**Hand-over note: visit to a regional survey and border service**

They want an unmanned fixed-wing reconnaissance aircraft to watch rivers, fires and borders from sites without a runway.

**Load and flight**
- Take-off mass 110 kg at most, payload 30 kg.
- The payload includes their 7 kg camera turret: a 212 mm ball, four M5 screws on 64 × 152 mm, 28 V. It must see straight down. The rest is equipment boxes that change with the task.
- Ten hours aloft with the turret alone, on petrol. Patrol at 100 km/h; stand 140 km/h and 3.8 g.

**Launch and return**
- Their catapult holds an aircraft by four round pegs: 14 mm thick, two a side, 618 mm apart lengthwise, 314 mm over the tips. It pulls 6 g on one pair.
- At base they stop aircraft in a net, at about 2 g.
- Elsewhere it must come down on open ground up to 1,500 m above sea level, at 6.5 m/s or less, with the turret unharmed.

**Size and weather**
- Span under 6 m, length under 3.3 m, height under 1 m.
- Taken apart for a van, no piece over 2.7 m. Two people put it together.
- Rain, −20 to +40 °C.

**Making it**
- 40 a year.
- We are a plastics and light-metal workshop. We have nobody who lays up fibre composites, and this volume won't pay for steel moulds.
- Our own parts and assembly should cost no more than €30,000 an aircraft. Turret, engine and electronics come on top.

The designer's answer:

**What the brief loads**

| Case | Working | Load |
|---|---|---|
| 3.8 g, each wing | 110 × 9.81 × 3.8 / 2, less 320 N for the wing's own weight at 3.8 g | 1,730 N |
| Catapult, each front or rear peg | 110 × 9.81 × 6 / 2 | 3,240 N |
| Net on the nose | 110 × 9.81 × 2 | 2,200 N |
| Net on a wing tip, a fifth of that | | 440 N |
| Canopy opening at 5 g, each of two anchors | 110 × 9.81 × 5 / 2 | 2,700 N |

The wing has about 2.4 m². At 100 km/h the air's pressure is 473 Pa, so the lift coefficient is 1,079 / (473 × 2.4) = 0.95. That is high, and a smaller wing would patrol closer to its stall. The wing's greatest lift coefficient isn't shown yet and must be worked out.

**Coming down without breaking the camera**

The turret hangs below the belly, so a skid landing or an upright parachute landing meets the ground with the camera first. The aircraft therefore comes down on its back. A belly door lets out a 65 m² canopy, and two airbags burst out of the top, at the nose and over the engine.

With a drag coefficient of 0.9, the sink rate is √(2 × 110 × 9.81 / (1.225 × 58.5)) = 5.5 m/s. In the thinner air at 1,500 m it is 5.9 m/s, or 1,915 J, and at +40 °C there 6.3 m/s, or 2,160 J. The bags are specified for 2,040 + 680 J. Less 530 J for the weight over their 490 mm stroke, 2,190 J remain.

**Layout**

| Choice | Taken | Rejected, and why |
|---|---|---|
| Propeller | Pusher on a pylon over the fuselage | In the nose it meets the net. Behind the fuselage, a 600 mm disc needs tail tubes over 600 mm apart, which then hang on the removable wings |
| Tail | Two tubes 222 mm apart, plugged into the tail cone | One central boom would stand in the way of the rear payload's hatch |
| Wing | Two panels on a joiner bar | A one-piece wing of over 5 m breaks the 2.7 m limit |
| Shells | Formed plastic sheet, foam behind it, metal for the loads | Fibre laminates are lighter, but nobody here lays them up. Riveted aluminium needs forming tools for double curves, and many hours |

The cost aim settles the last row: simple forming tools and cut plate suit 40 sets a year. The price is mass.

The propeller's disc passes about 31 mm from the tube sockets. Its three blades fold astern on springs when the engine stops, because a blade left standing would strike the ground when the aircraft lies on its back.

**Holding a removable wing**

The joiner is 49.8 mm high and 19.05 mm thick, pocketed to I = 167,000 mm⁴. With the whole lever to the centre line, 1,730 N × 1,298 mm × 24.9 / 167,000 gives 335 MPa. 6061-T6 would yield near 270 MPa, so joiner and main spars are 7075-T6, at about 500.

A hinged drag pin 192 mm behind the joiner takes twist and drag. A net on the tip hook gives 440 × 2,207 / 192, or about 5,050 N, there, and 89 MPa in its 6 mm dowel. Its M6 lock screw, in single shear, takes 5,050 / 20.1 = 251 MPa; the screw's strength class is still to be set. The root fairing stands 2 mm off the wing and carries nothing.

**Control and drive**

I take the full air pressure at 140 km/h, 926 Pa, over each surface, with its centre at half chord.

| Axis | Needs | Has |
|---|---|---|
| Flap, 1,159 × 78 mm | 3.3 Nm | 5 Nm |
| Aileron, 895 × 78 mm | 2.5 Nm | 5 Nm |
| Elevator, 512 × 44 mm | 0.5 Nm | 2 Nm |
| Rudder | about 0.4 Nm | 2 Nm |
| Parachute latch | about 0.8 Nm of friction | 5 Nm |

Arm and horn are equally long, 28 mm on the wing and 21 mm on the tail, so the servo's torque reaches the hinge unchanged. Turret and throttle have their own drives.

A bought flat-twin two-stroke turns the propeller directly: 14 Nm at 6,800 rpm is 10 kW. Eight rubber mounts carry it. A blade pulls 5,400 N, which gives 54 MPa in its 8 mm hinge bolt in double shear.

**Pieces and how 40 sets are made**

| Pieces | Material | Process, and what it asks |
|---|---|---|
| Hull, deck, wing and tail skins | ASA, 2.5, 1.5 and 1.2 mm | Formed hot and trimmed; open shapes without undercuts |
| Cowls, tail cone, fins, wing tips, nose and rear hatches, parachute bay | PA12 | Printed from powder; no tools, so bosses and pockets are free; long pieces are split |
| Main, rear and tail frames, pylon plates, floors | 6061-T6 | Laser-cut; small or precise holes drilled |
| Light frames, most ribs, rear spars | Phenolic laminate | Laser-cut |
| Joiner, main wing spars, propeller hub | 7075-T6 | Milled from flat bar |
| Blades | Phenolic laminate | Routed, with the plies running round the eye |
| Flaps, ailerons, elevators | Polycarbonate | Sawn from two extruded profiles |
| Tail tubes, keel beams | 6061-T6 | Sawn from stock tube |
| Fuel tank | HDPE | Rotationally moulded |

Bought: engine, turret, servos, avionics, batteries, parachute, airbags, gas bottle and cut foam liners.

**Room for payload, fuel and lines**

The front bay takes 14 kg and the rear one 9 kg, on either side of the wing, so that the balance holds with both full. The tank between them is rated for 18 kg.

A battery, which the starter-generator charges in flight, feeds a fused 28 V power board. The servo loom and the starter lead run along opposite keel beams. A second battery feeds only the recovery controller, so the parachute still opens when the main supply fails. Wing leads end in screwed plugs at the roots; tail leads run inside the tubes to blind-mate plugs. Engine lines pass one sealed grommet in a stainless firewall.

**Building and servicing**

Main and tank frames, keel beams and anchors go into the hull first, then joiner, tank and the packed parachute bay. Tail and rear frames, pylon, equipment floor and most electronics follow. The deck closes the shell; then come engine, cowls and propeller. In the field, two people push in the tail tubes, screw on the tail, connect each wing's plug, slide the wing home and lock it with two screws from below. A hand hole under the tank reaches its fittings, and the latch servo is changed from inside the empty bay.

**Against the brief**

- **Take-off mass 110 kg:** met only with a part-filled tank at full payload. I allowed 69 kg for the aircraft with its turret; the estimate is 76.5 kg, because formed shells need foam and metal.
- **Payload 30 kg:** met by mass, as 7 + 14 + 9 kg. The bays hold about 10 and 7.5 litres, so only dense equipment reaches the full load; the buyer must be asked for the boxes' sizes.
- **Ten hours with the turret alone:** to be tested; 18 kg of petrol allows 1.8 kg an hour, and the consumption on patrol has to be calculated first. With no other payload, 4 kg of ballast must ride in the front bay to keep the balance. With full payload only 10.5 kg of fuel remains; whether that is enough is a question to the buyer, not yet answered.
- **100 km/h, 140 km/h, 3.8 g:** to be tested. The joiner holds by calculation; flutter is open, and needs its own calculation before release.
- **Turret:** met; four holes at 64 × 152 mm fit its bolts, and its 212 mm ball looks down freely through a 222 mm opening.
- **Catapult:** peg sizes met, at 13.85 mm thick, 618 mm apart and 314 mm over the tips; a 6 g pull is to be tested. With the pull 10 mm from its tip, a peg bends at 3,240 × 9.5 / 261 = 118 MPa, against about 215 for its stainless steel.
- **Net:** to be tested.
- **Open-ground landing:** to be tested. 6.3 m/s at 1,500 m and +40 °C rests on the canopy's coefficient, and the bags then use nearly all their stroke. That is enough by only 30 J. The bay can't take a larger canopy, so if the test shows too little margin, the bags must be made to absorb more.
- **Size:** met, at 5.25 m span, 2.96 m length and 0.87 m height.
- **Longest piece:** met; a wing is 2.4 m.
- **Two-person assembly:** to be tested.
- **Rain and temperature:** to be tested. The hull has drains and the nose hatches have gaskets; cold lowers the airbags' filling pressure, from about 0.3 bar at +20 °C to 0.13 at −20 °C, and what they then absorb is still to be worked out.
- **€30,000:** not costed, which must be done before release. Formed skins, printed details and cut plate serve it; the two profile dies and the tank's mould work against it.

design.py (build123d, millimetres) builds the pieces and their assembly, and ends with product, the parts list, where each made piece names the folder of its shop programs. Its other words: bodies: what moves as one, the first standing still; joins: how the copies of a body hold; joints: a tree, each at 0 in the pose drawn; stops: copies that meet at the end of a range; loops: pins that close a linkage; springs: their two ends; cables: drawn only; order: each copy with the way it comes from, and how far; show: about six seconds of the product at work; stands: false if it is held, hung or bolted down; carries: the load of its use; yearly: how many are made in a year; spec: the ratings, loads, sizes and flows of such a product; drives: what moves each axis; tools: tool points with their payload; balances: it walks, flies, swims or balances. Part 1 of 7:

FILE: design.py
"""Fixed-wing reconnaissance drone. X points forward from the wing's root, Y to the left wing, Z up from under the camera turret."""

import math
from functools import cache
from types import SimpleNamespace

from build123d import *


BOND = 0.1  # glue line
RIM_BOND = 0.18  # glue line between the rims of two formed shells
SEAM = 0.6  # gap round covers

# ---- Fuselage
SHELL = 2.5
CHINE_Z = 325
TAIL_JOINT, DECK_END, HULL_END = -570, 600, 955
#            x, half width, chine, ridge, belly, half belly, bilge radius, dome
FUSELAGE = [(-900, 128, 220, 228, 206, 96, 8, 0.6),
            (-760, 172, 266, 300, 156, 104, 25, 0.5),
            (-570, 210, 325, 352, 104, 104, 40, 0.3),
            (-400, 216, 325, 382, 104, 104, 40, 0.1),
            (-240, 216, 325, 404, 104, 104, 40, 0),
            (0, 216, 325, 416, 104, 104, 40, 0),
            (300, 216, 325, 415, 104, 104, 40, 0.2),
            (470, 215, 325, 410, 104, 104, 40, 0.8),
            (600, 207, 325, 405, 109, 98, 45, 1),
            (700, 191, 319, 398, 126, 86, 50, 1),
            (800, 164, 307, 381, 154, 70, 50, 1),
            (880, 130, 294, 354, 184, 52, 44, 1),
            (935, 94, 281, 324, 209, 36, 30, 1),
            (965, 60, 270, 298, 227, 24, 18, 1),
            (984, 22, 259, 272, 243, 11, 8, 1)]
FORE_STATIONS = [430, 470, 510, 550, 600, 640, 680, 720, 760, 800, 830, 860, 885, 910, 930, 945, 958]
MID_STATIONS = [-590, -570, -520, -460, -400, -320, -240, -160, -80, 0, 100, 200, 300, 370]
AFT_STATIONS = [-900, -860, -810, -760, -700, -640, -600, TAIL_JOINT]

# ---- Engine pod and pylon
COWL = 2.2
#        x, half width, bottom, widest, top, fullness
POD = [(-806, 62, 496, 560, 618, 2.1),
       (-790, 76, 482, 556, 623, 2.2),
       (-740, 94, 467, 545, 625, 2.3),
       (-620, 118, 453, 528, 622, 2.5),
       (-480, 130, 447, 517, 622, 2.6),
       (-350, 129, 444, 513, 614, 2.6),
       (-260, 122, 443, 512, 590, 2.6),
       (-200, 114, 445, 512, 559, 2.6),
       (-166, 104, 452, 512, 534, 2.6)]
#         nose x, z, tail x, z, half width, widest at
PYLON = [(-190, 376, -800, 262, 172, 0.6),
         (-210, 393, -766, 294, 128, 0.57),
         (-228, 414, -746, 326, 95, 0.52),
         (-236, 438, -752, 366, 80, 0.47),
         (-232, 466, -772, 422, 77, 0.45),
         (-226, 502, -786, 522, 80, 0.45)]

# ---- Wing, in its own frame: y from the root face outward, z from the plane where the skins meet
WING_SKIN = 1.5
WING_ROOT, ANHEDRAL, PANEL = 232, 0.75, 2070
CREST_X, WEDGE_X, SKIN_END, HINGE_X, TRAILING_X = -235, -360, -461, -468, -546
HINGE_Z, SURFACE_R, SKIN_END_HALF = 5, 10, 10.3
LEADING = [(0, -14), (350, -27), (850, -51), (1400, -88), (1870, -141), (2070, -170), (2150, -191), (2215, -226), (2280, -282), (2325, -342), (2355, -402), (2370, -440)]
#             wedge slope, crest at the root, crest at the panel's end
WING_SIDES = {1: (0.13, 46, 33.5), -1: (0.07, 24, 15)}
TIP_END, TIP_DROOP = 2370, 9

# ---- Tail
BOOM_Y, BOOM_Z, BOOM_D = 111, 225, 50.8
SOCKET_END, SOCKET_D = -908, 60
TAIL_Z, TAIL_HALF, TAIL_PANEL = 262, 606, 520
TAIL_SET = 4  # the tailplane's leading edge is set down, so that it trims slow flight at full power with elevator to spare
TAIL_CREST, TAIL_WEDGE, TAIL_SKIN_END, ELEVATOR_X, TAIL_TRAILING = -1615, -1644, -1708, -1712, -1756
TAIL_LEADING = [(0, -1550), (200, -1552), (420, -1562), (606, -1582)]
TAIL_THICK, TAIL_SLOPE, ELEVATOR_R, TAIL_END_HALF = 26, 0.075, 6.5, 7.6
FIN_Y, RUDDER_X = 617, -1764
#       height over the tailplane, leading edge, trailing edge, thickness
FIN = [(-214, -1652, -1782, 13), (-193, -1630, -1788, 15), (-110, -1590, -1803, 20), (0, -1574, -1821, 22), (70, -1586, -1815, 21), (130, -1612, -1809, 18),
       (190, -1650, -1802, 14), (212, -1676, -1800, 12)]
FIN_TOP, FIN_BOTTOM = [(-1830, 186), (-1745, 203), (-1690, 202), (-1620, 180)], [(-1810, -186), (-1740, -203), (-1680, -209), (-1610, -190)]

# ---- Propeller and turret
PROP_X, PROP_Z, THRUST_TILT, PROP_R, PROP_CLOCK = -868, 568, 5, 300, 4
TURRET_X, TURRET_R = 456, 106
TURRET_HOLE, TURRET_BAND, TURRET_NECK, TURRET_BOLTS = 222, 124, 213, (64, 152)
HUB_THICK, HUB_R, HUB_BORE, HUB_BOLTS, HUB_RECESS, HUB_RECESS_DEEP, HUB_CORNER = 22, 33, 16, 38, 50, 3, 3.5
FORK_FLOOR, FORK_END, FORK_GAP, FORK_WIDE, FOLD_R, FOLD = 30, 54, 36, 48, 44, 80
ROOT_WIDE, ROOT_R, NECK_THICK, NECK_END, BLADE_PITCH, BLADE_RAKE = 34, 13, 11.2, 68, 530, 2
#          radius, chord, thickness
BLADE = [(63, 56, 27), (74, 36, 14), (88, 34, 9.6), (110, 42, 8.5), (150, 46, 7), (200, 41, 5.4), (250, 30, 3.8), (285, 18, 2.6), (300, 8, 2)]
COIL_R, COIL_WIRE, COIL_TURNS, COIL_PITCH, SPRING_HOOK, SPRING_BEND, SPRING_PRELOAD = 6.3, 1.4, 6, 1.45, 9, 2.8, 35
BLADE_BOLT_D, BLADE_BOLT_LONG, HINGE_BORE, EYE_BORE = 8, 65, 8.03, 12  # ISO 7379 shoulder screw
ARBOR_D, ARBOR_LONG, ARBOR_FLANGE, HOOK_HOLE = 10, BLADE_BOLT_LONG - FORK_WIDE - 0.1, 15, (2, 4.5)

# ---- Covers: outlines as (x, half width) or, for the top cowl, (x, z)
NOSE_HATCH = [(482, 0), (490, 66), (516, 112), (566, 142), (640, 158), (711, 159), (792, 144), (877, 110), (930, 66), (950, 0)]
HATCH_SCREWS = [(518, 97), (706, 148), (898, 82)]
PANEL_X, PANEL_LONG, PANEL_WIDE, PANEL_R = 682, 204, 226, 62
PANEL_SCREWS = [(687, 103)]
COWL_JOINT = -478
TOP_COWL = [(-764, 660), (-756, 600), (-738, 550), (-700, 524), (-620, 513), (-483, 507), (-390, 511), (-302, 525), (-250, 539), (-205, 550), (-150, 556)]
TOP_COWL_SCREWS, BROW_SCREW_X = [(-690, 533), (-494, 517), (-388, 521), (-262, 546)], -202
LID_X, LID_LONG, LID_WIDE, LID_R, LID_LIP = -466, 224, 216, 68, (44, 1.2)
LID_SCREWS = [(-569, 34), (-474, 102), (-367, 68)]
COWL_SCREWS = [(-362, 400), (-496, 380)]
INTAKE_D, INTAKE_AT, INTAKE_ANGLE = 52, (-196, 108, 502), 52
SCREEN_DEEP, SCREEN_T, SCREEN_HOLE, SCREEN_PITCH = 16, 0.76, 5, 6
SEAT, COVER_BOSS, COVER_PAD = 4, 32, 11
PAYLOAD_X, SHELF_Z, SHELF_HALF, REAR_HATCH_X, REAR_HATCH = 247.5, 358, 80, -718, (220, 156)  # the two payload bays
BELLY_OPENING, BELLY_HATCH, HAND_HOLE_X = (150, 152), (194, 160), -105  # under the front bay and under the tank's cover
SERVICE_AT, SERVICE_HATCH, SERVICE_LAP, SERVICE_T, HATCH_R = (-320, 244), (156, 110), 16, 1.5, 10  # under each wing, for the branch board and the fuel pump
GASKET, GASKET_T, GASKET_SEAT, LEDGE = (-1.2, -4.2), 3, SHELL + 2.1, 6  # under the rims of nose hatch and nose lid, squeezed by 30 %
SCOOP_ENDS, SCOOP_SLOT, SCOOP_WIDE, SCOOP_DEEP = ((676, 285), (768, 277)), 15, 22, 12  # sunk into the right side of the nose

PANEL_T, PLATE, THICK_PLATE = 4, 3.04, 4.76
BELLY_Z, FLOOR_Z, BATTERY_Z, TRAY_LIFT, TRAY_T = 104, 262, 172, 20, 2.28
PROBE_FRAME_X, NOSE_FRAME_X, BAY_FRAME_X, TURRET_FRAME_X, TANK_FRAME_X, MAIN_FRAME_X, REAR_FRAME_X = 880, 800, 586, 326, 165, -224.05, -428
FRAME_TAB, TAB_Y, FLOOR_TAB_Y = 24, 100, 40
KEEL, KEEL_WALL, KEEL_HOLE, KEEL_Y, KEEL_Z, RIDGE_Z = 19.05, 1.6, 8.2, 108, 172, 381
LOOM_Y, LOOM_Z, LOOM_HOLE = 108, 146, 20
DOUBLER_T, DOUBLER_LAP, CLEAT, CLEAT_FOOT, DRAIN_D, LIMBER_R = 2, 25, (20, 12), 186, 6, 7  # a cleat's lap on the shell, and on the frame
LUG_X, LUG_D, LUG_LONG, LUG_STUD, LUG_THREAD, LUG_BOSS = (288, -330), 14, 57, 15, 12.5, (50.8, 25.4)
LINER_T, LINER_HALF, LINER_X = 8, 180, ((-198, TANK_FRAME_X - CLEAT[0] - 1), (TANK_FRAME_X + PANEL_T + 1, 455))
FLOOR = [(TANK_FRAME_X + PANEL_T + BOND, 160), (600, 160), (800, 120), (PROBE_FRAME_X - BOND, 84)]
TRAY = [(608, 112), (770, 112), (832, 76)]
ISOLATORS = [(622, 100), (818, 62)]
#                  x, y, length, width, height
COMPUTER, RADIO, TRANSPONDER = (702, 0, 110, 80, 40), (702, 72, 110, 50, 28), (702, -70, 90, 46, 22)
MAIN_BATTERY, BACKUP_BATTERY = (701, -23, 150, 90, 72), (701, 47, 150, 38, 56)
CONTROLLER, PUMP = (0, 0, 50, 56, 28), (0, 0, 60, 44, 36)
RECOVERY, EXPANSION_CAN, CAN_X, CONTACTOR = (535, 112, 60, 44, 24), (0, 0, 150, 76, 90), 369, (540, -126, 40, 40, 36)
POWER_X, POWER_SIZE, BRANCH_AT, BRANCH_SIZE, BOARD_T, STANDOFF, POST_D = 530, (96, 132), (116, 262), (74, 76), 1.6, 14, 4.2
POWER_PLUGS = {"main battery": (24, -23), "recovery": (27, 47), "computer": (36, 4), "radio": (36, 22), "transponder": (36, -43), "master": (8, 56),
               "engine": (-34, -48), "servos": (-36, 40), "turret": (6, 0), "rear bay": (-18, -52), "front bay": (-2, -52),
               "engine pin": (-24, 57), "contactor": (-34, -35), "ground": (19, -54)}
BRANCH_PLUGS = {"feed": (16, -23), "left wing": (-16, 24), "right wing": (16, 24), "left tail": (-16, 2), "right tail": (16, 8)}
TANK_X, TANK_WALL, TANK_CORNER, TANK_HOLE, PAD = (-209.3, 155), 3.5, 10, 13, (120, 19, 10)
TANK = [(110, 84), (191.5, 90), (191.5, 140), (318, 202), (371, 72)]  # z, half width
TANK_PORTS, FRONT_PORTS, COUPLINGS_AT = [(-116, 211), (-60, 280)], [(104, 300), (92, 343)], [(205, 280), (240, 280)]  # feed and return; filler and vent
HAND_HOLE, TANK_BOLTS, TANK_COVER_D, TANK_GASKET_T, RIVET_NUT = 92, (120, 10), 136, 3, (6, 9, 2.4)  # a rivet nut's shank, its flange, and the flange's height
NUT_RING_WIDE, NUT_RING_GAP, TANK_GASKET_WIDE, TANK_GASKET_EYE, RIVET_GRIP, RIVET_THREAD = 18, 4, 8, 16, TANK_WALL + PLATE, (-8, -16)
BAY_X, BAY_HALF, BAY_TOP, BAY_WALL, BAY_FLANGE, DOOR_Y = (-546, -254), 73, 300, 2, 12, (-91, 77)
DOOR_RIB, BRIDLE_SLOT, BRIDLE_EYE, BRIDLE_EYE_D, BRIDLE_EYE_R = 14, (-230, 70), (-205, 90), 10, 12
ANCHOR_KNEE, ANCHOR_SCREWS_X, ANCHOR_ACCESS = (-160, 141), (-205, -175, -20, 150), 9
DOOR_HINGE, DOOR_OPEN, DOOR_BARREL, KNUCKLE, LATCH_AT = (-80, 104.5), 135, 8, 12, (-400, 86, 110)  # the hinge runs along the right edge, at y and z
AIRBAG, AIRBAG_LUG, MAT_T, POD_BAG_X, BAG_POSTS, BAG_POST_LONG = (162, 118), (14, 16, 6), 3, 398, [(598, 88), (802, 45)], 95
RELIEF_AT, RELIEF_D, RELIEF_LONG = (26, 10.5), 14, 8  # on each pack's front face, at y and z
POD_BAG_HALF, POD_RIBS_X, POD_RIB = 78, (-636, -596, -345, -300), (3, 12)
BOTTLE_AT, BOTTLE_D, BOTTLE_X, BOTTLE_VALVE, BOTTLE_EARS = (116, 216), 50, (-480, -305), (30, 24), (22, 32)
BLOCK, BLOCK_BOLT_Y, BLOCK_BOLT_Z, FRONT_BLOCK_Z, REAR_BLOCK_Z = (25.4, 90, 38.1), 22, 10, 335, 322
JOINER_BOLT = (165, 328)
MOUNT_X, MOUNT_T, MOUNT_HALF, MOUNT_LEG, MOUNT_BORE, MOUNT_BOLT, MOUNT_SCREWS = 448, 12.7, 56, -142, 66, 42, (-78, -103, -128)
ISOLATOR_D, ISOLATOR_HIGH, BEARERS_X, BEARER_BOSS, CROSS_BLOCK_X = 22, 20, (192, 220), 14, 240
SHIELD_Z, SHIELD_SLOPE, SHIELD_X, SHIELD_T, SHIELD_HOLES, SHIELD_PORT_X = 357, 9.5, (-90, 278), 0.61, [(-2, 10), (185, 10)], 237
BLANKET_T, BAFFLE_T, BAFFLE_GAP, BAFFLE_ROOM, SEAL_T, SEAL_WIDE, SHROUD_T, SHROUD_BEND = 2.5, 1.21, 7, 9, 2, 20, 0.76, 1  # the baffle's gap to the pod, and to the pylon, its plates and its floor
SHROUD, SHROUD_ROOT, SHROUD_PAST, SHROUD_SCREW_Z = [(110, 27), (98, 39)], 28, 16, 14  # the corners of its upper half, inside; how far it runs past the cylinder's middle
SWITCHES_X, SWITCH_Z = {"master": 626, "engine": 660, "recovery": 694, "ground": 728}, 286
STATIC_AT, STATIC_D, ANTENNA_AT, GPS_X, CLINCH_HOLE, LARGE_CLINCH_HOLE = (440, 290), 8, (-241, 51), 850, 5.4, 8.7

# ---- Nose probe and net hooks
PROBE_END, PROBE_Z, PROBE_D, ARMS_T, ARMS_SPAN, ARMS_SWEEP, ARMS_HUB = 1100, 257, 15.875, 12.7, 172, 57, 16
SIDE_HOOK_AT = (305, 304)

# ---- Inside the wing, all
SPAR_T, SPAR_WEB, SPAR_END, SOCKET_Z, SOCKET_DEEP, SPAR_CAPS, SPAR_BAYS, SPAR_CORNER = 22.225, 2.9, 2040, (-14.3, 35.7), 304, (4.5, 2.6), 6, 7
JOINER_T, JOINER_REACH, JOINER_POCKETS, JOINER_POCKET_DEEP, LOCK_Y = 19.05, 292, ((40, 150), (182, 472)), 13, 265
COVER_SCREWS_IN, COVER_SCREWS_Y = 4, (12, 24, 36, 48, 150, 240, 252, 278, 290)  # close together where the joiner bears
REAR_SPAR_X, RIBS_Y, RIB_CABLE = -456, (320, 700, 1100, 1560), (-272, 12)
LINER_END, LINER_STRIP = -449, 14  # the strip of a liner that runs on past the ribs
DRAG_X, DRAG_Z, DRAG_D, DRAG_HINGE_Y, DRAG_TIP_Y, DRAG_EAR, DRAG_SLOT, DRAG_DOWEL = REAR_FRAME_X + THICK_PLATE / 2, 8, 14, -47, 60, 7.5, 5.556, 6
FITTING_FRONT, FITTING_LONG, PLUG_D = -413, 60, 18
ROOT_GAP, ROOT_FLOAT = 2, 3  # the wing's root stands off its fairing, and may rise so far in it as the joiner bends
#                               from, to, horn, hinges
FLAP, AILERON, ELEVATOR = (4, 1163, 488, (80, 560, 1060)), (1170, 2065, 1458, (1230, 1520, 2000)), (4, 516, 173, (40, 290, 480))
EYE_WIDE, NOTCH, HINGE_FLOAT, HORN_SLOT, WIRE_GRIP = 6, 6.35, 1.8, 3.175, 12
TIP_HOOK_AT, TIP_HOOK_YAW, TIP_HOOK_DIP, LIGHT_X, LIGHT_LONG = (-362, 2207, 20), 14, 12, -478, 64
HOLDER, HOLDER_HIGH, HOLDER_SEAM, HOLDER_SPIGOT = [(-66, 0), (-58, 7), (-30, 16), (10, 17), (42, 11), (54, 0)], 12, 1.2, (40, 14, 8)
TAIL_SKIN, TAIL_SPAR_X, TAIL_SPAR_D, TAIL_SPAR_HALF, TAIL_RIB_Y, SADDLE_WIDE = 1.2, -1629, 15.875, 575, 360, 28
TAIL_SCREW_X, TAIL_CABLE_X, TAIL_DOWEL_X, TAIL_SEAT_Z, TAIL_PLUG_Z, TAIL_PLUG_D = -1611, -1658, -1684, -13.6, -11.5, 12
STRIP_T, STRIP_DEEP = 1.2, 20
FIN_SCREWS_X, FIN_CABLE_X, RUDDER_HORN_Z, RUDDER_EYES, RUDDER_R = (-1606, -1701), -1667, -44, (-168, 166), 6.5
BOOM_X, BOOM_WALL, BOOM_LOCK_X, BOOM_HOLE, BOOM_SLEEVE = (-1545, -582), 1.6, -790, 8.1, 50

# The two sizes of servo linkage, from the hinge line at the horn: x forward, y along the hinge, z out of the surface
LARGE = SimpleNamespace(servo=(11, 31, 60, 20), shaft=12, arm=28, link=60,
                        skin=WING_SKIN, skin_end=SKIN_END - HINGE_X, half=SKIN_END_HALF, slopes=(WING_SIDES[1][0], WING_SIDES[-1][0]),
                        opening=(26, 104, -94, 22), screws=((36, -22), (65, -84)), screw_d=2.9, nose=SURFACE_R, chord=HINGE_X - TRAILING_X, wall=1.3, wire=3,
                        foot=(14, 40), spar=(REAR_SPAR_X - HINGE_X, PANEL_T), eye=4.5)
SMALL = SimpleNamespace(servo=(6.5, 26, 36, 12), shaft=8, arm=21, link=38,
                        skin=TAIL_SKIN, skin_end=TAIL_SKIN_END - ELEVATOR_X, half=TAIL_END_HALF, slopes=(TAIL_SLOPE, TAIL_SLOPE),
                        opening=(17, 68, -62, 22), screws=((24, -18), (40, -53)), screw_d=2.2, nose=ELEVATOR_R, chord=ELEVATOR_X - TAIL_TRAILING, wall=1.1, wire=2,
                        foot=(10, 25), spar=(8, 3), eye=3)
SIZES = {"large": LARGE, "small": SMALL}

SPAR_X = CREST_X - SPAR_T / 2
JOINER_X = MAIN_FRAME_X - JOINER_T
WING = Pos(0, WING_ROOT, CHINE_Z) * Rot(X=-ANHEDRAL)
TAIL_LEVEL, TAIL_TILT = Pos(Z=TAIL_Z), Pos(X=TAIL_SPAR_X) * Rot(Y=TAIL_SET) * Pos(X=-TAIL_SPAR_X)
TAIL = TAIL_LEVEL * TAIL_TILT
FIN_AT = Pos(0, FIN_Y, TAIL_Z)
ENGINE = Pos(PROP_X, 0, PROP_Z) * Rot(Y=THRUST_TILT)
SHIELD = Pos(TAIL_JOINT, 0, SHIELD_Z) * Rot(Y=-SHIELD_SLOPE)
ACROSS, ALONG = Plane.YZ.location, Plane.XZ.location  # plates that stand across and along the fuselage
UP, DOWN = (Align.CENTER, Align.CENTER, Align.MIN), (Align.CENTER, Align.CENTER, Align.MAX)
CUT, KEEP = Mode.SUBTRACT, Mode.INTERSECT


# ======== Curves and bodies that the pieces are cut from

@cache
def slopes_of(rows):
    gaps = [b[0] - a[0] for a, b in zip(rows, rows[1:])]
    rates = [[(v - u) / h for u, v in zip(a[1:], b[1:])] for a, b, h in zip(rows, rows[1:], gaps)]
    inner = [[3 * (g + h) / ((2 * h + g) / p + (h + 2 * g) / q) if p * q > 0 else 0 for p, q in zip(a, b)] for a, b, g, h in zip(rates, rates[1:], gaps, gaps[1:])]
    return gaps, [rates[0], *inner, rates[-1]]


def table(rows, x):
    """The row at x, on curves that pass through the given rows and never overshoot them."""
    gaps, slopes = slopes_of(tuple(rows))
    if not rows[0][0] <= x <= rows[-1][0]:
        k = 0 if x < rows[0][0] else -1
        return [v + s * (x - rows[k][0]) for v, s in zip(rows[k][1:], slopes[k])]
    k = max(i for i in range(len(gaps)) if rows[i][0] <= x)
    t, h = (x - rows[k][0]) / gaps[k], gaps[k]
    return [(1 + 2 * t) * (1 - t) ** 2 * a + t * (1 - t) ** 2 * h * p + t * t * (3 - 2 * t) * b + t * t * (t - 1) * h * q
            for a, b, p, q in zip(rows[k][1:], rows[k + 1][1:], slopes[k], slopes[k + 1])]


def steps(first, last, count):
    return [first + (last - first) * k / count for k in range(count + 1)]


def chain(*runs):
    """A closed wire. A run of two points is a line, a longer one a spline; lines close the gaps between runs."""
    runs, edges = [[Vector(p) for p in run] for run in runs], []
    for run, following in zip(runs, runs[1:] + runs[:1]):
        if len(run) > 1:
            edges.append(Edge.make_line(*run) if len(run) == 2 else Edge.make_spline(run, parameters=list(range(len(run)))))
        if (run[-1] - following[0]).length > 1e-6:
            edges.append(Edge.make_line(run[-1], following[0]))
    return Wire(edges)


def backward(runs):
    return [run[::-1] for run in runs[::-1]]


def block(x0, x1, y0, y1, z0, z1):
    (x0, x1), (y0, y1), (z0, z1) = sorted((x0, x1)), sorted((y0, y1)), sorted((z0, z1))
    return Solid.make_box(x1 - x0, y1 - y0, z1 - z0, Plane((x0, y0, z0)))


def rod(start, end, d):
    way = Vector(end) - Vector(start)
    return Solid.make_cylinder(d / 2, way.length, Plane(start, z_dir=way))


def deck_z(x, y, depth=0.0, row=lambda x: table(FUSELAGE[2:], x)):
    """The height of the deck, or of a surface that lies so deep under it: a gable with a rounded ridge that swells to a dome at the nose."""
    def height(x, y):
        half, chine, ridge, *_, dome = row(x)
        u = abs(y) / half
        gable = 1 - (math.hypot(u, 0.15) - 0.15) / (math.hypot(1, 0.15) - 0.15)
        return chine + (ridge - chine) * ((1 - dome) * gable + dome * (1 - 0.8 * u ** 2 - 0.2 * u ** 4))
    return height(x, y) - depth * math.hypot(1, height(x + 0.5, y) - height(x - 0.5, y), height(x, y + 0.5) - height(x, y - 0.5))


def deck_curve(x, depth, reach=1.04):
    half = table(FUSELAGE[2:], x)[0] * reach
    return [(x, y, deck_z(x, y, depth)) for y in steps(-half, half, 24)]


@cache
def deck_layer(top, bottom, first, last):
    """What lies between two depths under the deck's surface."""
    return Solid.make_loft([chain(deck_curve(x, top), deck_curve(x, bottom)[::-1]) for x in MID_STATIONS + FORE_STATIONS if first <= x <= last])


def bilge(half, chine, belly, flat, radius):
    """Half a section from the belly round the bilge to the chine, as (y, z, outward y, outward z)."""
    slope = math.atan2(chine - belly, half - flat)
    start = flat - radius * math.tan(slope / 2)
    turn = [(start + radius * math.sin(a), belly + radius * (1 - math.cos(a)), math.sin(a), -math.cos(a)) for a in steps(0, slope, 6)]
    return turn + [(half, chine, math.sin(slope), -math.cos(slope))]


def hull_half(x, out):
    """Half the hull's section, so far outside its inner face. Toward the nose the rim thins to an edge on the chine."""
    def inner(x):
        half, chine, _, belly, flat, radius, _ = table(FUSELAGE[2:], x)
        return bilge(half + 0.4 - 3.2 * min(max((DECK_END - x) / 170, 0), 1), chine, belly, flat, radius)
    grown = []
    for (y, z, ny, nz), ahead, behind in zip(inner(x), inner(x + 0.5), inner(x - 0.5)):
        far = out * math.hypot(1, ny * (ahead[0] - behind[0]) + nz * (ahead[1] - behind[1]))
        grown.append((y + ny * far, z + nz * far))
    return grown


def hull_runs(x, out, top):
    """The hull's section as runs from the left rim to the right one, with its sides carried on to the height top."""
    *turn, (y, z) = hull_half(x, out)
    rim = (turn[-1][0] + (y - turn[-1][0]) * (top - turn[-1][1]) / (z - turn[-1][1]), top)
    left = [[(x, *rim), (x, *turn[-1])], [(x, *p) for p in turn[::-1]]]
    return left + backward([[(x, -y, z) for x, y, z in run] for run in left])


@cache
def hull_body(out, top, first, last):
    return Solid.make_loft([chain(*hull_runs(x, out, top)) for x in MID_STATIONS + FORE_STATIONS if first <= x <= last])


def whole_section(x, rows, top, side, below):
    """A closed section of the fuselage, drawn in from the deck, the chine and the hull's inner face."""
    def row(x):
        half, chine, ridge, belly, flat, radius, dome = table(rows, x)
        return half - side, chine, ridge - top, belly + below, flat - below * 0.6, max(radius - below, 2), dome
    half, chine, _, belly, flat, radius, _ = row(x)
    *turn, edge = [(x, y, z) for y, z, *_ in bilge(half, chine, belly, flat, radius)]
    left = [[edge, turn[-1]], turn[::-1]]
    return chain([(x, y, deck_z(x, y, 0, row)) for y in steps(-half, half, 24)], *left, *backward([[(x, -y, z) for x, y, z in run] for run in left]))


@cache
def mid_body(grow=BOND):
    """The outside of deck and hull under the wing and the pylon, with the glue line."""
    return Solid.make_loft([whole_section(x, FUSELAGE[2:], -grow, -1.2 * grow, -SHELL - grow) for x in MID_STATIONS[:-3]])


@cache
def aft_body(wall):
    return Solid.make_loft([whole_section(x, FUSELAGE[:3], wall, 3 * wall if wall > 0 else wall, wall - SHELL) for x in AFT_STATIONS])


@cache
def nose_body():
    return Solid.make_loft([whole_section(x, FUSELAGE[2:], 0, 0, 0) for x in FORE_STATIONS + [968, 977, 984]])


@cache
def pod_body(wall, first=POD[0][0], last=POD[-1][0]):
    def section(x):
        row, ahead, behind = table(POD, x), table(POD, x + 0.5), table(POD, x - 0.5)
        half, low, mid, top, full = row
        half, low, top = (row[k] + way * wall * math.hypot(1, ahead[k] - behind[k]) for k, way in ((0, -1), (1, 1), (3, -1)))
        points = []
        for a in steps(-math.pi / 2, 1.5 * math.pi, 32)[:-1]:
            c, s = math.cos(a), math.sin(a)
            far = (abs(c) ** full + abs(s) ** full) ** (-1 / full)
            points.append(Vector(x, half * far * c, mid + (top - mid if s > 0 else mid - low) * far * s))
        return Wire([Edge.make_spline(points, periodic=True, parameters=list(range(33)))])
    return Solid.make_loft([section(first + (last - first) * (0.6 * t + 0.2 * (1 - math.cos(math.pi * t)))) for t in steps(0, 1, 20)])


@cache
def pylon_body(wall):
    def section(k):
        x0, z0, x1, z1, half, widest = table([(i, *row) for i, row in enumerate(PYLON)], k)
        nose, tail, points = Vector(x0 - 2 * wall, 0, z0), Vector(x1 + 2 * wall, 0, z1), []
        for a in steps(0, 2 * math.pi, 24)[:-1]:
            u = (1 - math.cos(a)) / 2
            spot = nose + (tail - nose) * u
            points.append(Vector(spot.X, (half - wall * (1 + 2.5 * max(1 - k / 3, 0) ** 2)) * math.sin(a) * (0.72 + 0.28 * math.sin(math.pi * u ** (math.log(0.5) / math.log(widest)))), spot.Z))
        return Wire([Edge.make_spline(points, periodic=True, parameters=list(range(25)))])
    return Solid.make_loft([section(k) for k in steps(-0.2 * bool(wall), len(PYLON) - 1 + 0.1 * bool(wall), 10)])


def bezier(corners, t):
    while len(corners) > 1:
        corners = [a + (b - a) * t for a, b in zip(corners, corners[1:])]
    return corners[0]


def foil(y, side, depth, lead, crest, wedge, end):
    """One side of an aerofoil, so deep under its surface, as runs from the leading edge over the crest and along the flat wedge. crest, wedge and end are (x, height)."""
    lead, crest, wedge, end = (Vector(x, y, side * z) for x, z in ((lead, 0), crest, wedge, end))
    nose = [lead, lead + Vector(0, 0, 0.62 * crest.Z), crest + Vector(0.55 * (lead.X - crest.X), 0, 0), crest]
    back = [crest, crest + Vector((wedge.X - crest.X) / 3, 0, 0), wedge + (wedge - end) * ((crest.X - wedge.X) / 3 / (wedge.X - end.X)), wedge]
    def sunk(corners, t):
        way = (bezier(corners, t + 1e-4) - bezier(corners, t - 1e-4)).normalized()
        return bezier(corners, t) + Vector(-way.Z, 0, way.X) * (side * depth)
    runs = [[sunk(nose, t * (0.5 + 0.5 * t)) for t in steps(0, 1, 12)], [sunk(back, t) for t in steps(0, 1, 5)]]
    runs[0][0], runs[1][0] = lead - Vector(depth, 0, 0), runs[0][-1]
    last = runs[1][-1]
    return runs + [[last, last + (end - wedge) * ((end.X - last.X) / (end.X - wedge.X))]]


def wedge_z(x, side, depth=0.0):
    """The height of the wing's flat rear part."""
    slope = WING_SIDES[side][0]
    return HINGE_Z + side * (SKIN_END_HALF + slope * (x - SKIN_END) - depth * math.hypot(1, slope))


def crest_z(y, side):
    _, root, tip = WING_SIDES[side]
    return root + (tip - root) * y / PANEL


def wing_foil(y, side, depth, end=SKIN_END, at=None):
    at = y if at is None else at
    return foil(y, side, depth, table(LEADING, at)[0], (CREST_X, crest_z(at, side)), (WEDGE_X, side * wedge_z(WEDGE_X, side)), (end, side * wedge_z(end, side)))


def tail_z(x, depth=0.0):
    return TAIL_END_HALF + TAIL_SLOPE * (x - TAIL_SKIN_END) - depth * math.hypot(1, TAIL_SLOPE)


def tail_foil(y, side, depth, end=TAIL_SKIN_END, at=None):
    at = y if at is None else at
    return foil(y, side, depth, table([(-a, b) for a, b in TAIL_LEADING[:0:-1]] + TAIL_LEADING, at)[0], (TAIL_CREST, TAIL_THICK / 2), (TAIL_WEDGE, tail_z(TAIL_WEDGE)),
                (end, tail_z(end)))


def closed_foil(shape, y, depth, tail=(), **sizes):
    """Both sides of an aerofoil; tail gives the points that carry it on behind the skins' end."""
    return chain(*shape(y, 1, depth, **sizes), *[[p] for p in tail], *backward(shape(y, -1, depth, **sizes)))


def slim_section(lead, trailing, upper, lower, place):
    """A plain aerofoil for fins and blades; place(along, across) gives its points."""
    shape = [(s * s, 10 * (0.2969 * s - 0.126 * s ** 2 - 0.3516 * s ** 4 + 0.2843 * s ** 6 - 0.1036 * s ** 8)) for s in steps(0, 1, 10)]
    side = lambda high, way: [place(lead + (trailing - lead) * u, way * ((high - 0.6 * u) * h + 0.6 * u)) for u, h in shape]
    return chain(side(lower, -1)[:0:-1] + side(upper, 1))


@cache
def fin_body(wall=0.0):
    def section(z):
        lead, trailing, thick = table(FIN, z)
        return slim_section(lead - 2 * wall, trailing + 14 * wall, thick / 2 - wall, thick / 2 - wall, lambda x, y: (x, y, z))
    return Solid.make_loft([section(z) for z in (steps(-185, 180, 10) if wall else steps(FIN[0][0], FIN[-1][0], 14))])


def prism(wire, way):
    return Solid.extrude(Face(wire), way)


def rounded(x0, x1, y0, y1, r, z=0.0, far_r=None):
    """A rectangle with round corners; far_r is their radius at y0."""
    outline = Face(Wire.make_polygon([(x, y, z) for x, y in ((x0, y0), (x1, y0), (x1, y1), (x0, y1))]))
    for y, radius in ((y0, far_r or r), (y1, r)):
        outline = outline.fillet_2d(radius, [v for v in outline.vertices() if abs(v.Y - y) < 1e-6])
    return outline.outer_wire()


def centred(long, wide, r, x=0.0, z=0.0, grow=0.0):
    return rounded(x - long / 2 - grow, x + long / 2 + grow, -wide / 2 - grow, wide / 2 + grow, r + grow, z)


def corners(x, y, long, wide):
    return [(x + a * long / 2, y + b * wide / 2) for a in (1, -1) for b in (1, -1)]


def facing(at, way, x=None):
    return Plane(at, x_dir=x, z_dir=way).location


def direction(place, way):
    return (place * Pos(*way)).position - place.position


def opposite(place, flat=None):
    """The same place on the other side of the aircraft. flat is the thickness of a plate that has no right and wrong face."""
    flip = lambda v: Vector(v.X, -v.Y, v.Z)
    at, x, z = place.position, direction(place, (1, 0, 0)), direction(place, (0, 0, 1))
    return facing(flip(at), flip(z), flip(x)) if flat is None else facing(flip(at + z * flat), -flip(z), flip(x))


def sides(*places, flat=None):
    return [*places, *(opposite(p, flat) for p in places)]


def paired(points):
    return [(x, way * y) for way in (1, -1) for x, y in points]


def mirrored(part):
    with BuildPart() as twin:
        add(part.mirror(Plane.XZ))
    return twin.part


def on_deck(x, y):
    """A place on the deck's surface, with z pointing out of it."""
    return facing((x, y, deck_z(x, y)), (deck_z(x - 0.5, y) - deck_z(x + 0.5, y), deck_z(x, y - 0.5) - deck_z(x, y + 0.5), 1))


def on_hull(x, z):
    """A place on the left side of the hull, with z pointing out of it and x forward."""
    spot = lambda x, z: Vector(hull_runs(x, SHELL, z)[0][0])
    forward, up = spot(x + 1, z) - spot(x - 1, z), spot(x, z + 1) - spot(x, z - 1)
    return facing(spot(x, z), up.cross(forward), forward)


def under_cone(x, y):
    """A place on the tail cone's belly, with z pointing out of it."""
    belly = lambda x: table(FUSELAGE[:3], x)[3] - SHELL
    return facing((x, y, belly(x)), (belly(x + 0.5) - belly(x - 0.5), 0, -1))


def on_pod(x, y=None, z=None):
    """A place on the upper left of the pod, given by x and either y or z, with z pointing out of it."""
    def level(x, y, z):
        half, low, mid, top, full = table(POD, x)
        return (abs(y / half) ** full + abs((z - mid) / (top - mid if z > mid else mid - low)) ** full) ** (1 / full)
    half, low, mid, top, full = table(POD, x)
    if y is None:
        y = half * (1 - level(x, 0, z) ** full) ** (1 / full)
    else:
        z = mid + (top - mid) * (1 - abs(y / half) ** full) ** (1 / full)
    return facing((x, y, z), [level(x + a, y + b, z + c) - level(x - a, y - b, z - c) for a, b, c in ((0.5, 0, 0), (0, 0.5, 0), (0, 0, 0.5))])


def screw_tabs(places, opening, d=COVER_BOSS):
    """Tabs that reach from a shell's edge under a flush cover, each with a raised seat and a hole for an M4 insert."""
    relief = lambda p: opening & (p * block(-20, 20, -20, 20, 5, -SEAT - 2))
    return [(p * rod((0, 0, -1.8), (0, 0, -11), d)).cut(relief(p)).fuse(p * rod((0, 0, -SEAT), (0, 0, -8), COVER_PAD)).cut(p * rod((0, 0, 0), (0, 0, -14), 5))
            for p in places]


def screw_pads(places):
    return [p * rod((0, 0, -0.9), (0, 0, -SEAT), COVER_PAD) for p in places]


def screw_holes(places):
    return [p * rod((0, 0, a), (0, 0, b), d) for p in places for a, b, d in ((2, -0.9, 8.4), (0, -6, 4.5))]


def band(cover, outer, inner):
    """A strip along the outline of a cover."""
    return cover(outer).cut(cover(inner))


def nose_layer(top, bottom):
    return deck_layer(top, bottom, 430, 958)


# ======== Fuselage shells

def hatch_outline(grow=0.0):
    points = [Vector(x, y, 0) for x, y in NOSE_HATCH + [(x, -y) for x, y in NOSE_HATCH[-2:0:-1]]]
    ways = [(points[(k + 1) % len(points)] - points[k - 1]).normalized() for k in range(len(points))]
    points = [p + Vector(-w.Y, w.X, 0) * grow for p, w in zip(points, ways)]
    start = len(points) // 4
    return Wire([Edge.make_spline(points[start:] + points[:start], periodic=True)])


def hatch_prism(grow=0.0):
    return Pos(Z=240) * prism(hatch_outline(grow), (0, 0, 220))


def panel_prism(grow=0.0):
    return prism(centred(PANEL_LONG, PANEL_WIDE, PANEL_R, PANEL_X, 300, grow), (0, 0, 150))


PYLON_SLOT, PYLON_SLOT_END, DECK_PORT = 5.556, -310, 44
DECK_PORT_X = (SHIELD * Pos(X=SHIELD_PORT_X)).position.X
PYLON_SLOTS_Y = [way * (BLOCK[1] + THICK_PLATE) / 2 for way in (1, -1)]


def deck_slots():
    # The ways through the deck for the engine's lines, for the wing joiner with its cable, and for the drag pin
    pairs = [rounded(-290, -221, 118, 260, 8), rounded(DRAG_X - DRAG_D / 2 - 1, DRAG_X + DRAG_D / 2 + 1, 172, 260, 7)]
    return [Wire.make_circle(DECK_PORT / 2, Plane((DECK_PORT_X, 0, 0))), *pairs, *(wire.mirror(Plane.XZ) for wire in pairs)]


def door_opening(grow=0.0):
    return rounded(BAY_X[0] - 1 - grow, BAY_X[1] + 1 + grow, DOOR_Y[0] - grow, DOOR_Y[1] + grow, 7 + grow)


def scoop_opening(grow=0.0):
    rear, front = (Vector(p.X, p.Y) for p in (opposite(on_hull(*end)).position for end in SCOOP_ENDS))
    wide = SCOOP_SLOT + 2 * grow
    return facing((rear + front) / 2, (0, 0, 1), front - rear) * centred((front - rear).length + wide, wide, wide / 2 - 0.5)


def hull_openings():
    low, high = ((SERVICE[0] * Pos([way * (SERVICE_HATCH[0] / 2 - SERVICE_LAP), way * (12 - SERVICE_HATCH[1] / 2), 0])).position for way in (-1, 1))
    pairs = [rounded(low.X, high.X, *sorted((low.Y, high.Y)), 7), rounded(BAY_X[1] - 14, BRIDLE_SLOT[0], BRIDLE_SLOT[1] - 7, BRIDLE_SLOT[1] + 7, 6.8),
             rounded(-254, -215, 204.6, 260, 7)]
    return [Wire.make_circle(TURRET_HOLE / 2, Plane((TURRET_X, 0, 0))), scoop_opening(), *(centred(*BELLY_OPENING, r, x) for x, r in ((PAYLOAD_X, 7), (HAND_HOLE_X, 60))),
            *pairs, *(wire.mirror(Plane.XZ) for wire in pairs), door_opening()]


ANCHOR_Y = KEEL_Y - KEEL / 2 - BOND


def anchor_slots():
    # The bridle's anchors pass the belly here, and are sealed in
    slot = rounded(BRIDLE_EYE[0] - BRIDLE_EYE_R - 4, BRIDLE_EYE[0] + 29, ANCHOR_Y - THICK_PLATE - 1, ANCHOR_Y + 1, 3)
    return [slot, slot.mirror(Plane.XZ)]


def nose_rim(way):
    """The chine seen from above, along which the hull's nose is trimmed."""
    return [(x, way * (table(FUSELAGE[2:], x)[0] + 6 * max((560 - x) / 90, 0) ** 2), 0) for x in [470, 500, 530, 560, 580] + FORE_STATIONS[4:] + [966]]


HATCH_SEATS = sides(*(on_deck(x, y) for x, y in HATCH_SCREWS))
PANEL_SEATS = sides(*(on_deck(x, y) for x, y in PANEL_SCREWS))
LUGS_AT = sides(*(facing((x, KEEL_Y - KEEL / 2 + KEEL_WALL, KEEL_Z), (0, 1, 0), (1, 0, 0)) for x in LUG_X))
SWITCHES, STATIC_PORTS = {name: on_hull(x, SWITCH_Z) for name, x in SWITCHES_X.items()}, sides(on_hull(*STATIC_AT))
DRAIN_X = BAY_FRAME_X + PANEL_T + DRAIN_D / 2 + 1
DRAINS = [Pos(DRAIN_X, y, table(FUSELAGE[2:], DRAIN_X)[3] - SHELL) for y in (40, -40)]  # at the lowest point of the batteries' bilge
COUPLINGS = [on_hull(*spot) for spot in COUPLINGS_AT]
SERVICE, SERVICE_HOLES = sides(on_hull(*SERVICE_AT)), corners(0, 0, SERVICE_HATCH[0] - SERVICE_LAP, SERVICE_HATCH[1] - 36)
SERVICE_SCREWS = [place * Pos(*spot) for place in SERVICE for spot in SERVICE_HOLES]
BELLY = [facing((x, 0, BELLY_Z - SHELL), (0, 0, -1), (1, 0, 0)) for x in (PAYLOAD_X, HAND_HOLE_X)]
BELLY_HOLES = corners(0, 0, BELLY_HATCH[0] - 14.6, SERVICE_HATCH[1] - 36)
BELLY_SCREWS = [place * Pos(*spot) for place in BELLY for spot in BELLY_HOLES]
SIDE_HOOKS = sides(on_hull(*SIDE_HOOK_AT) * Pos(Z=BOND))
HOOK_LEGS_X, HOOK_LEG, HOOK_LEG_HOLE = (-20, 8), (7, 12), 7.8
HOOK_HOLES = [place * Pos(x, 0, -BOND) for place in SIDE_HOOKS for x in HOOK_LEGS_X]
NOSE_JOINT, SILL_JOINT = 880, (560, 112)  # the nose is printed in four pieces


@cache
def make_deck():
    with BuildPart() as deck:
        add(deck_layer(0, SHELL, -590, 640))
        add(block(TAIL_JOINT + RIM_BOND, DECK_END, -250, 250, CHINE_Z + RIM_BOND, 450), mode=KEEP)
        add(hatch_prism(SEAM), mode=CUT)
        add([prism(slot, (0, 0, 450)) for slot in deck_slots()], mode=CUT)
        with BuildSketch() as ways:  # for the pylon plates
            with Locations([(TAIL_JOINT, y) for y in PYLON_SLOTS_Y]):
                SlotOverall(2 * (PYLON_SLOT_END - TAIL_JOINT), PYLON_SLOT)
        extrude(ways.sketch, 450, mode=CUT)
    return deck.part


def deck_liner(first, last):
    """Rigid foam, bonded under the deck, which it keeps from buckling when the canopy opens."""
    with BuildPart() as liner:
        add(deck_layer(SHELL + BOND, SHELL + BOND + LINER_T, -590, 640))
        add(block(first, last, -LINER_HALF, LINER_HALF, 300, 450), mode=KEEP)
        add(block(*RIDGE_ENDS, -KEEL / 2 - BOND, KEEL / 2 + BOND, 300, RIDGE_Z + KEEL + BOND), mode=CUT)
    return liner.part


def make_deck_liner():
    return deck_liner(*LINER_X[0])


def make_front_deck_liner():
    return deck_liner(*LINER_X[1])

@cache
def make_hull():
    with BuildPart() as hull:
        add(hull_body(SHELL, CHINE_Z + 8, -590, 958))
        add(block(TAIL_JOINT + RIM_BOND, HULL_END, -250, 250, 50, CHINE_Z), mode=KEEP)
        add(hull_body(0, CHINE_Z + 14, -590, 958), mode=CUT)
        for way in (1, -1):
            rim = nose_rim(way)
            add(prism(Wire([Edge.make_spline(rim), *Wire.make_polygon([rim[-1], (rim[-1][0], way * 300, 0), (rim[0][0], way * 300, 0), rim[0]], close=False).edges()]),
                      (0, 0, 400)), mode=CUT)
        add([prism(opening, (0, 0, 400)) for opening in hull_openings() + anchor_slots()], mode=CUT)
        with Locations(SERVICE_SCREWS + BELLY_SCREWS):
            Hole(2.25, 6)
        with Locations(DRAINS):
            Hole(DRAIN_D / 2, 6)
        with Locations(LUGS_AT):
            Cylinder(LUG_D / 2 + 0.5, LUG_LONG, align=UP, mode=CUT)
        with Locations(*SWITCHES.values(), *COUPLINGS):
            Hole(6.1, 6)
        with Locations(STATIC_PORTS):
            Hole(STATIC_D / 2 + BOND, 6)
        with Locations(HOOK_HOLES):
            Hole(HOOK_LEG_HOLE / 2, 6)
        with Locations((*ANTENNA_AT, BELLY_Z)):
            Hole(5.1, 6)
    return hull.part


# Hull and deck meet rim to rim, and both lap onto a doubler inside the chine. Its cleats lap onto the frames, and its length sets their stations
MAIN_FRONT, TAIL_FRONT, REAR_FRONT = MAIN_FRAME_X + THICK_PLATE, TAIL_JOINT + THICK_PLATE, REAR_FRAME_X + THICK_PLATE


def lining(first, last, back, deep, low, inner):
    """A strip inside the left chine between two depths, from the height low on the hull to the y inner on the deck."""
    def edge(x, depth):
        side, z = lambda z: hull_runs(x, -depth, z)[0][0][1], CHINE_Z
        for _ in range(6):
            z = deck_z(x, side(z), SHELL + depth)
        roof = [(x, y, deck_z(x, y, SHELL + depth)) for y in steps(side(z), inner, 12)]
        return [[(x, side(low), low), roof[0]], roof]
    return Solid.make_loft([chain(*edge(x, back), *backward(edge(x, deep))) for x in steps(first, last, 1 + int((last - first) // 40))])


def doubler(first, last, cleats=None, extra=(), rooms=()):
    """cleats: the y to which they run in along the deck."""
    (lap, web), low, inner = CLEAT, CHINE_Z - DOUBLER_LAP, table(FUSELAGE[2:], first)[0] - 3 - DOUBLER_LAP
    with BuildPart() as strip:
        if cleats:
            add(lining(first, last, -1, web, CLEAT_FOOT, cleats))
            add(lining(first + DOUBLER_T, last - DOUBLER_T, BOND + DOUBLER_T, web + 5, CLEAT_FOOT - 5, cleats - 5), mode=CUT)
            add([block(first + lap, last - lap, 0, 250, 100, low), block(first + lap, last - lap, 0, inner, 100, 450)], mode=CUT)
        else:
            add([lining(first, last, -1, BOND + DOUBLER_T, low, inner), *extra])
        add(hull_body(-BOND, 430, -590, 958), mode=KEEP)
        add([deck_layer(-3, SHELL + BOND, -590, 640), *rooms], mode=CUT)
    return strip.part


@cache
def make_left_rear_doubler():
    return doubler(TAIL_FRONT + BOND, REAR_FRAME_X - BOND, 60, rooms=[block(DRAG_X - DRAG_D / 2 - 1, DRAG_X, 172, 230, CHINE_Z - 2, 360)])


@cache
def make_left_root_doubler():
    return doubler(DRAG_X + DRAG_D / 2 + 1, -291)


@cache
def make_left_tank_doubler():
    return doubler(MAIN_FRONT + BOND, TANK_FRAME_X - BOND, KEEL, rooms=[rod((MAIN_FRONT, *JOINER_BOLT), (MAIN_FRONT + 5, *JOINER_BOLT), 18)])


@cache
def make_left_front_doubler():
    """It steps over the side hook's plate."""
    first, skin = TANK_FRAME_X + PANEL_T + BOND, -SHELL - BOND
    rear, face = first + 1 - SIDE_HOOK_AT[0], skin - PLATE - 2 * BOND
    return doubler(first, 463, extra=[SIDE_HOOKS[0] * block(rear, HOOK_PLATE_END + 3, -HOOK_PLATE_HALF - 3, 1, skin - 1, face - DOUBLER_T)],
                   rooms=[SIDE_HOOKS[0] * block(rear - 3, HOOK_PLATE_END + 0.3, -HOOK_PLATE_HALF - 0.3, 20, 0, face), SIDE_HOOKS[0] * block(-27, 15, -10, 20, 0, -20)])


def make_right_rear_doubler():
    return mirrored(make_left_rear_doubler())


def make_right_root_doubler():
    return mirrored(make_left_root_doubler())


def make_right_tank_doubler():
    return mirrored(make_left_tank_doubler())


def make_right_front_doubler():
    return mirrored(make_left_front_doubler())


@cache
def make_nose_scoop():
    """A flush inlet for the avionics. Its duct ends blind and opens downward, so that rain runs to the bilge."""
    rear, front = (opposite(on_hull(*end)) for end in SCOOP_ENDS)
    middle, way = (rear.position + front.position) / 2, (front.position - rear.position).normalized()
    out = direction(rear, (0, 0, 1)) + direction(front, (0, 0, 1))
    place, end, half = facing(middle, out - way * out.dot(way), way), (front.position - middle).length, SCOOP_WIDE / 2
    ramp = [(end + 4, half - 4, 0), (end + 4, half - 4, 6), (-end, half, 6), (-end, half, -SCOOP_DEEP)]
    with BuildPart() as scoop:
        add((prism(scoop_opening(-BOND), (0, 0, 400)) & hull_body(SHELL, CHINE_Z + 8, -590, 958)).cut(hull_body(-0.5, CHINE_Z + 14, -590, 958)))
        add(place * block(-end - 24, end + 12, -half - 8, half + 2.5, -SCOOP_DEEP - 2.5, 3) & hull_body(-BOND, CHINE_Z + 14, -590, 958))
        add(place * Solid.make_loft([Wire.make_polygon([(x, side * y, z) for x, y, z in ramp]) for side in (1, -1)]), mode=CUT)
        add([place * block(-end - 21, -end + 1, -half + 1, half - 1, -SCOOP_DEEP + 0.5, -6.5), place * block(-end - 21, -end - 4, -half - 9, 0, -SCOOP_DEEP + 0.5, -6.5)], mode=CUT)
    return scoop.part


@cache
def nose_coaming():
    """The band between chine and hatch, the hatch's sill and the tip that holds the probe."""
    stations = FORE_STATIONS[1:]
    inside = lambda x, side, top, below: whole_section(x, FUSELAGE[2:], top, side, below)
    with BuildPart() as coaming:
        add(nose_body())
        add(block(464, 1000, -250, 250, 200, 450), mode=KEEP)
        add(Solid.make_loft([inside(x, 9, GASKET_SEAT + 3 + 3 * max((x - 800) / 130, 0), 5) for x in [440] + stations[:-2]]), mode=CUT)
        add(Pos(Y=-250) * prism(chain([(x, 0, table(FUSELAGE[2:], x)[1] - 15) for x in steps(440, 920, 8)], [(920, 0, 150)], [(440, 0, 150)]), (0, 500, 0)), mode=CUT)
        add(Solid.make_loft([chain(*hull_runs(x, -BOND, table(FUSELAGE[2:], x)[1] - 0.3),
                                   *[[(x, y, z)] for y, z in ((-240, table(FUSELAGE[2:], x)[1] - 0.3), (-240, 60), (240, 60), (240, table(FUSELAGE[2:], x)[1] - 0.3))])
                             for x in FORE_STATIONS]) & block(450, HULL_END + 0.4, -230, 230, 80, 400), mode=CUT)
        add(nose_layer(-3, SHELL + BOND) & hatch_prism(SEAM).fuse(block(450, DECK_END + 0.4, -250, 250, 240, 460)), mode=CUT)
        add(hatch_prism(-13) & block(400, 926, -250, 250, 284, 460), mode=CUT)
        add(band(hatch_prism, GASKET[0] + 0.4, GASKET[1] - 0.4) & nose_layer(1, GASKET_SEAT), mode=CUT)
        for seat in HATCH_SEATS:
            add(seat * rod((0, 0, -SEAT), (0, 0, -13), 17))
            add(seat * rod((0, 0, -1), (0, 0, -SEAT), COVER_PAD + 5), mode=CUT)
            add(seat * rod((0, 0, 0), (0, 0, -14), 5), mode=CUT)
        add(rod((900, 0, PROBE_Z), (1000, 0, PROBE_Z), PROBE_D + 0.3), mode=CUT)
    return coaming.part


def portion(whole, inside, outside=None):
    with BuildPart() as piece:
        add(whole)
        add(inside, mode=KEEP)
        if outside:
            add(outside, mode=CUT)
    return piece.part


def left_half(whole):
    return portion(whole, block(-1000, 1000, BOND / 2, 300, 0, 700))


@cache
def make_nose_cone():
    return portion(nose_coaming(), block(NOSE_JOINT + BOND, 1000, -250, 250, 150, 450))


@cache
def make_left_nose_sill():
    return portion(nose_coaming(), block(400, NOSE_JOINT, 0, 250, 150, 450), block(390, SILL_JOINT[0], -10, SILL_JOINT[1] + BOND, 140, 460))


def make_right_nose_sill():
    return mirrored(make_left_nose_sill())


@cache
def make_rear_nose_sill():
    return portion(nose_coaming(), block(400, SILL_JOINT[0], -SILL_JOINT[1], SILL_JOINT[1], 150, 450))


GPS = on_deck(GPS_X, 0) * Pos(Z=-6)


@cache
def make_nose_hatch():
    with BuildPart() as hatch:
        add(nose_layer(0, SHELL))
        add(hatch_prism(), mode=KEEP)
        add(band(panel_prism, LEDGE, -LEDGE) & nose_layer(1.5, GASKET_SEAT + 2.7))  # carries the lid's gasket
        add(panel_prism(SEAM) & nose_layer(-3, GASKET_SEAT), mode=CUT)
        add([seat * rod((0, 0, 0), (0, 0, -SEAT), COVER_PAD + 0.6) for seat in PANEL_SEATS], mode=CUT)
        add(screw_tabs(PANEL_SEATS, panel_prism(SEAM)) + screw_pads(HATCH_SEATS))
        with Locations(GPS):  # seat of the satellite antenna
            Cylinder(14, 4.5, align=UP)
        add(screw_holes(HATCH_SEATS), mode=CUT)
    return hatch.part


@cache
def make_nose_lid():
    with BuildPart() as lid:
        add(nose_layer(0, SHELL))
        add(panel_prism(), mode=KEEP)
        add(screw_pads(PANEL_SEATS))
        add(screw_holes(PANEL_SEATS), mode=CUT)
    return lid.part


def gasket(outline):
    """A foam strip that lies in its seat all round, inside the outline of a cover."""
    def section(t):
        at, inward = outline @ (t % 1), (outline % (t % 1)).cross(Vector(0, 0, 1))
        inward *= math.copysign(1, inward.dot(outline.center(CenterOf.MASS) - at))
        ring = [(at - inward * grow, GASKET_SEAT - lift) for lift, edges in ((0, GASKET), (GASKET_T, GASKET[::-1])) for grow in edges]
        return Wire.make_polygon([(p.X, p.Y, deck_z(p.X, p.Y, depth)) for p, depth in ring])
    with BuildPart() as strip:
        add([Solid.make_loft([section(t) for t in steps(start, start + 1 / 12, 8)]) for start in steps(0, 1, 12)[:-1]])
    return strip.part


def make_hatch_gasket():
    return gasket(hatch_outline())


def make_lid_gasket():
    return gasket(centred(PANEL_LONG, PANEL_WIDE, PANEL_R, PANEL_X))


CONE_WALL, CONE_WEB, CONE_SCREWS = 2.6, (34, 3), [(way * y, z) for way in (1, -1) for y, z in ((160, 296), (66, 134))]
REAR_SEATS = sides(*(under_cone(x, y) for x, y in corners(REAR_HATCH_X, 0, *(v - 26 for v in REAR_HATCH))[::2]))


def rear_prism(grow=0.0):
    return prism(centred(*REAR_HATCH, 20, REAR_HATCH_X, 80, grow), (0, 0, 116))
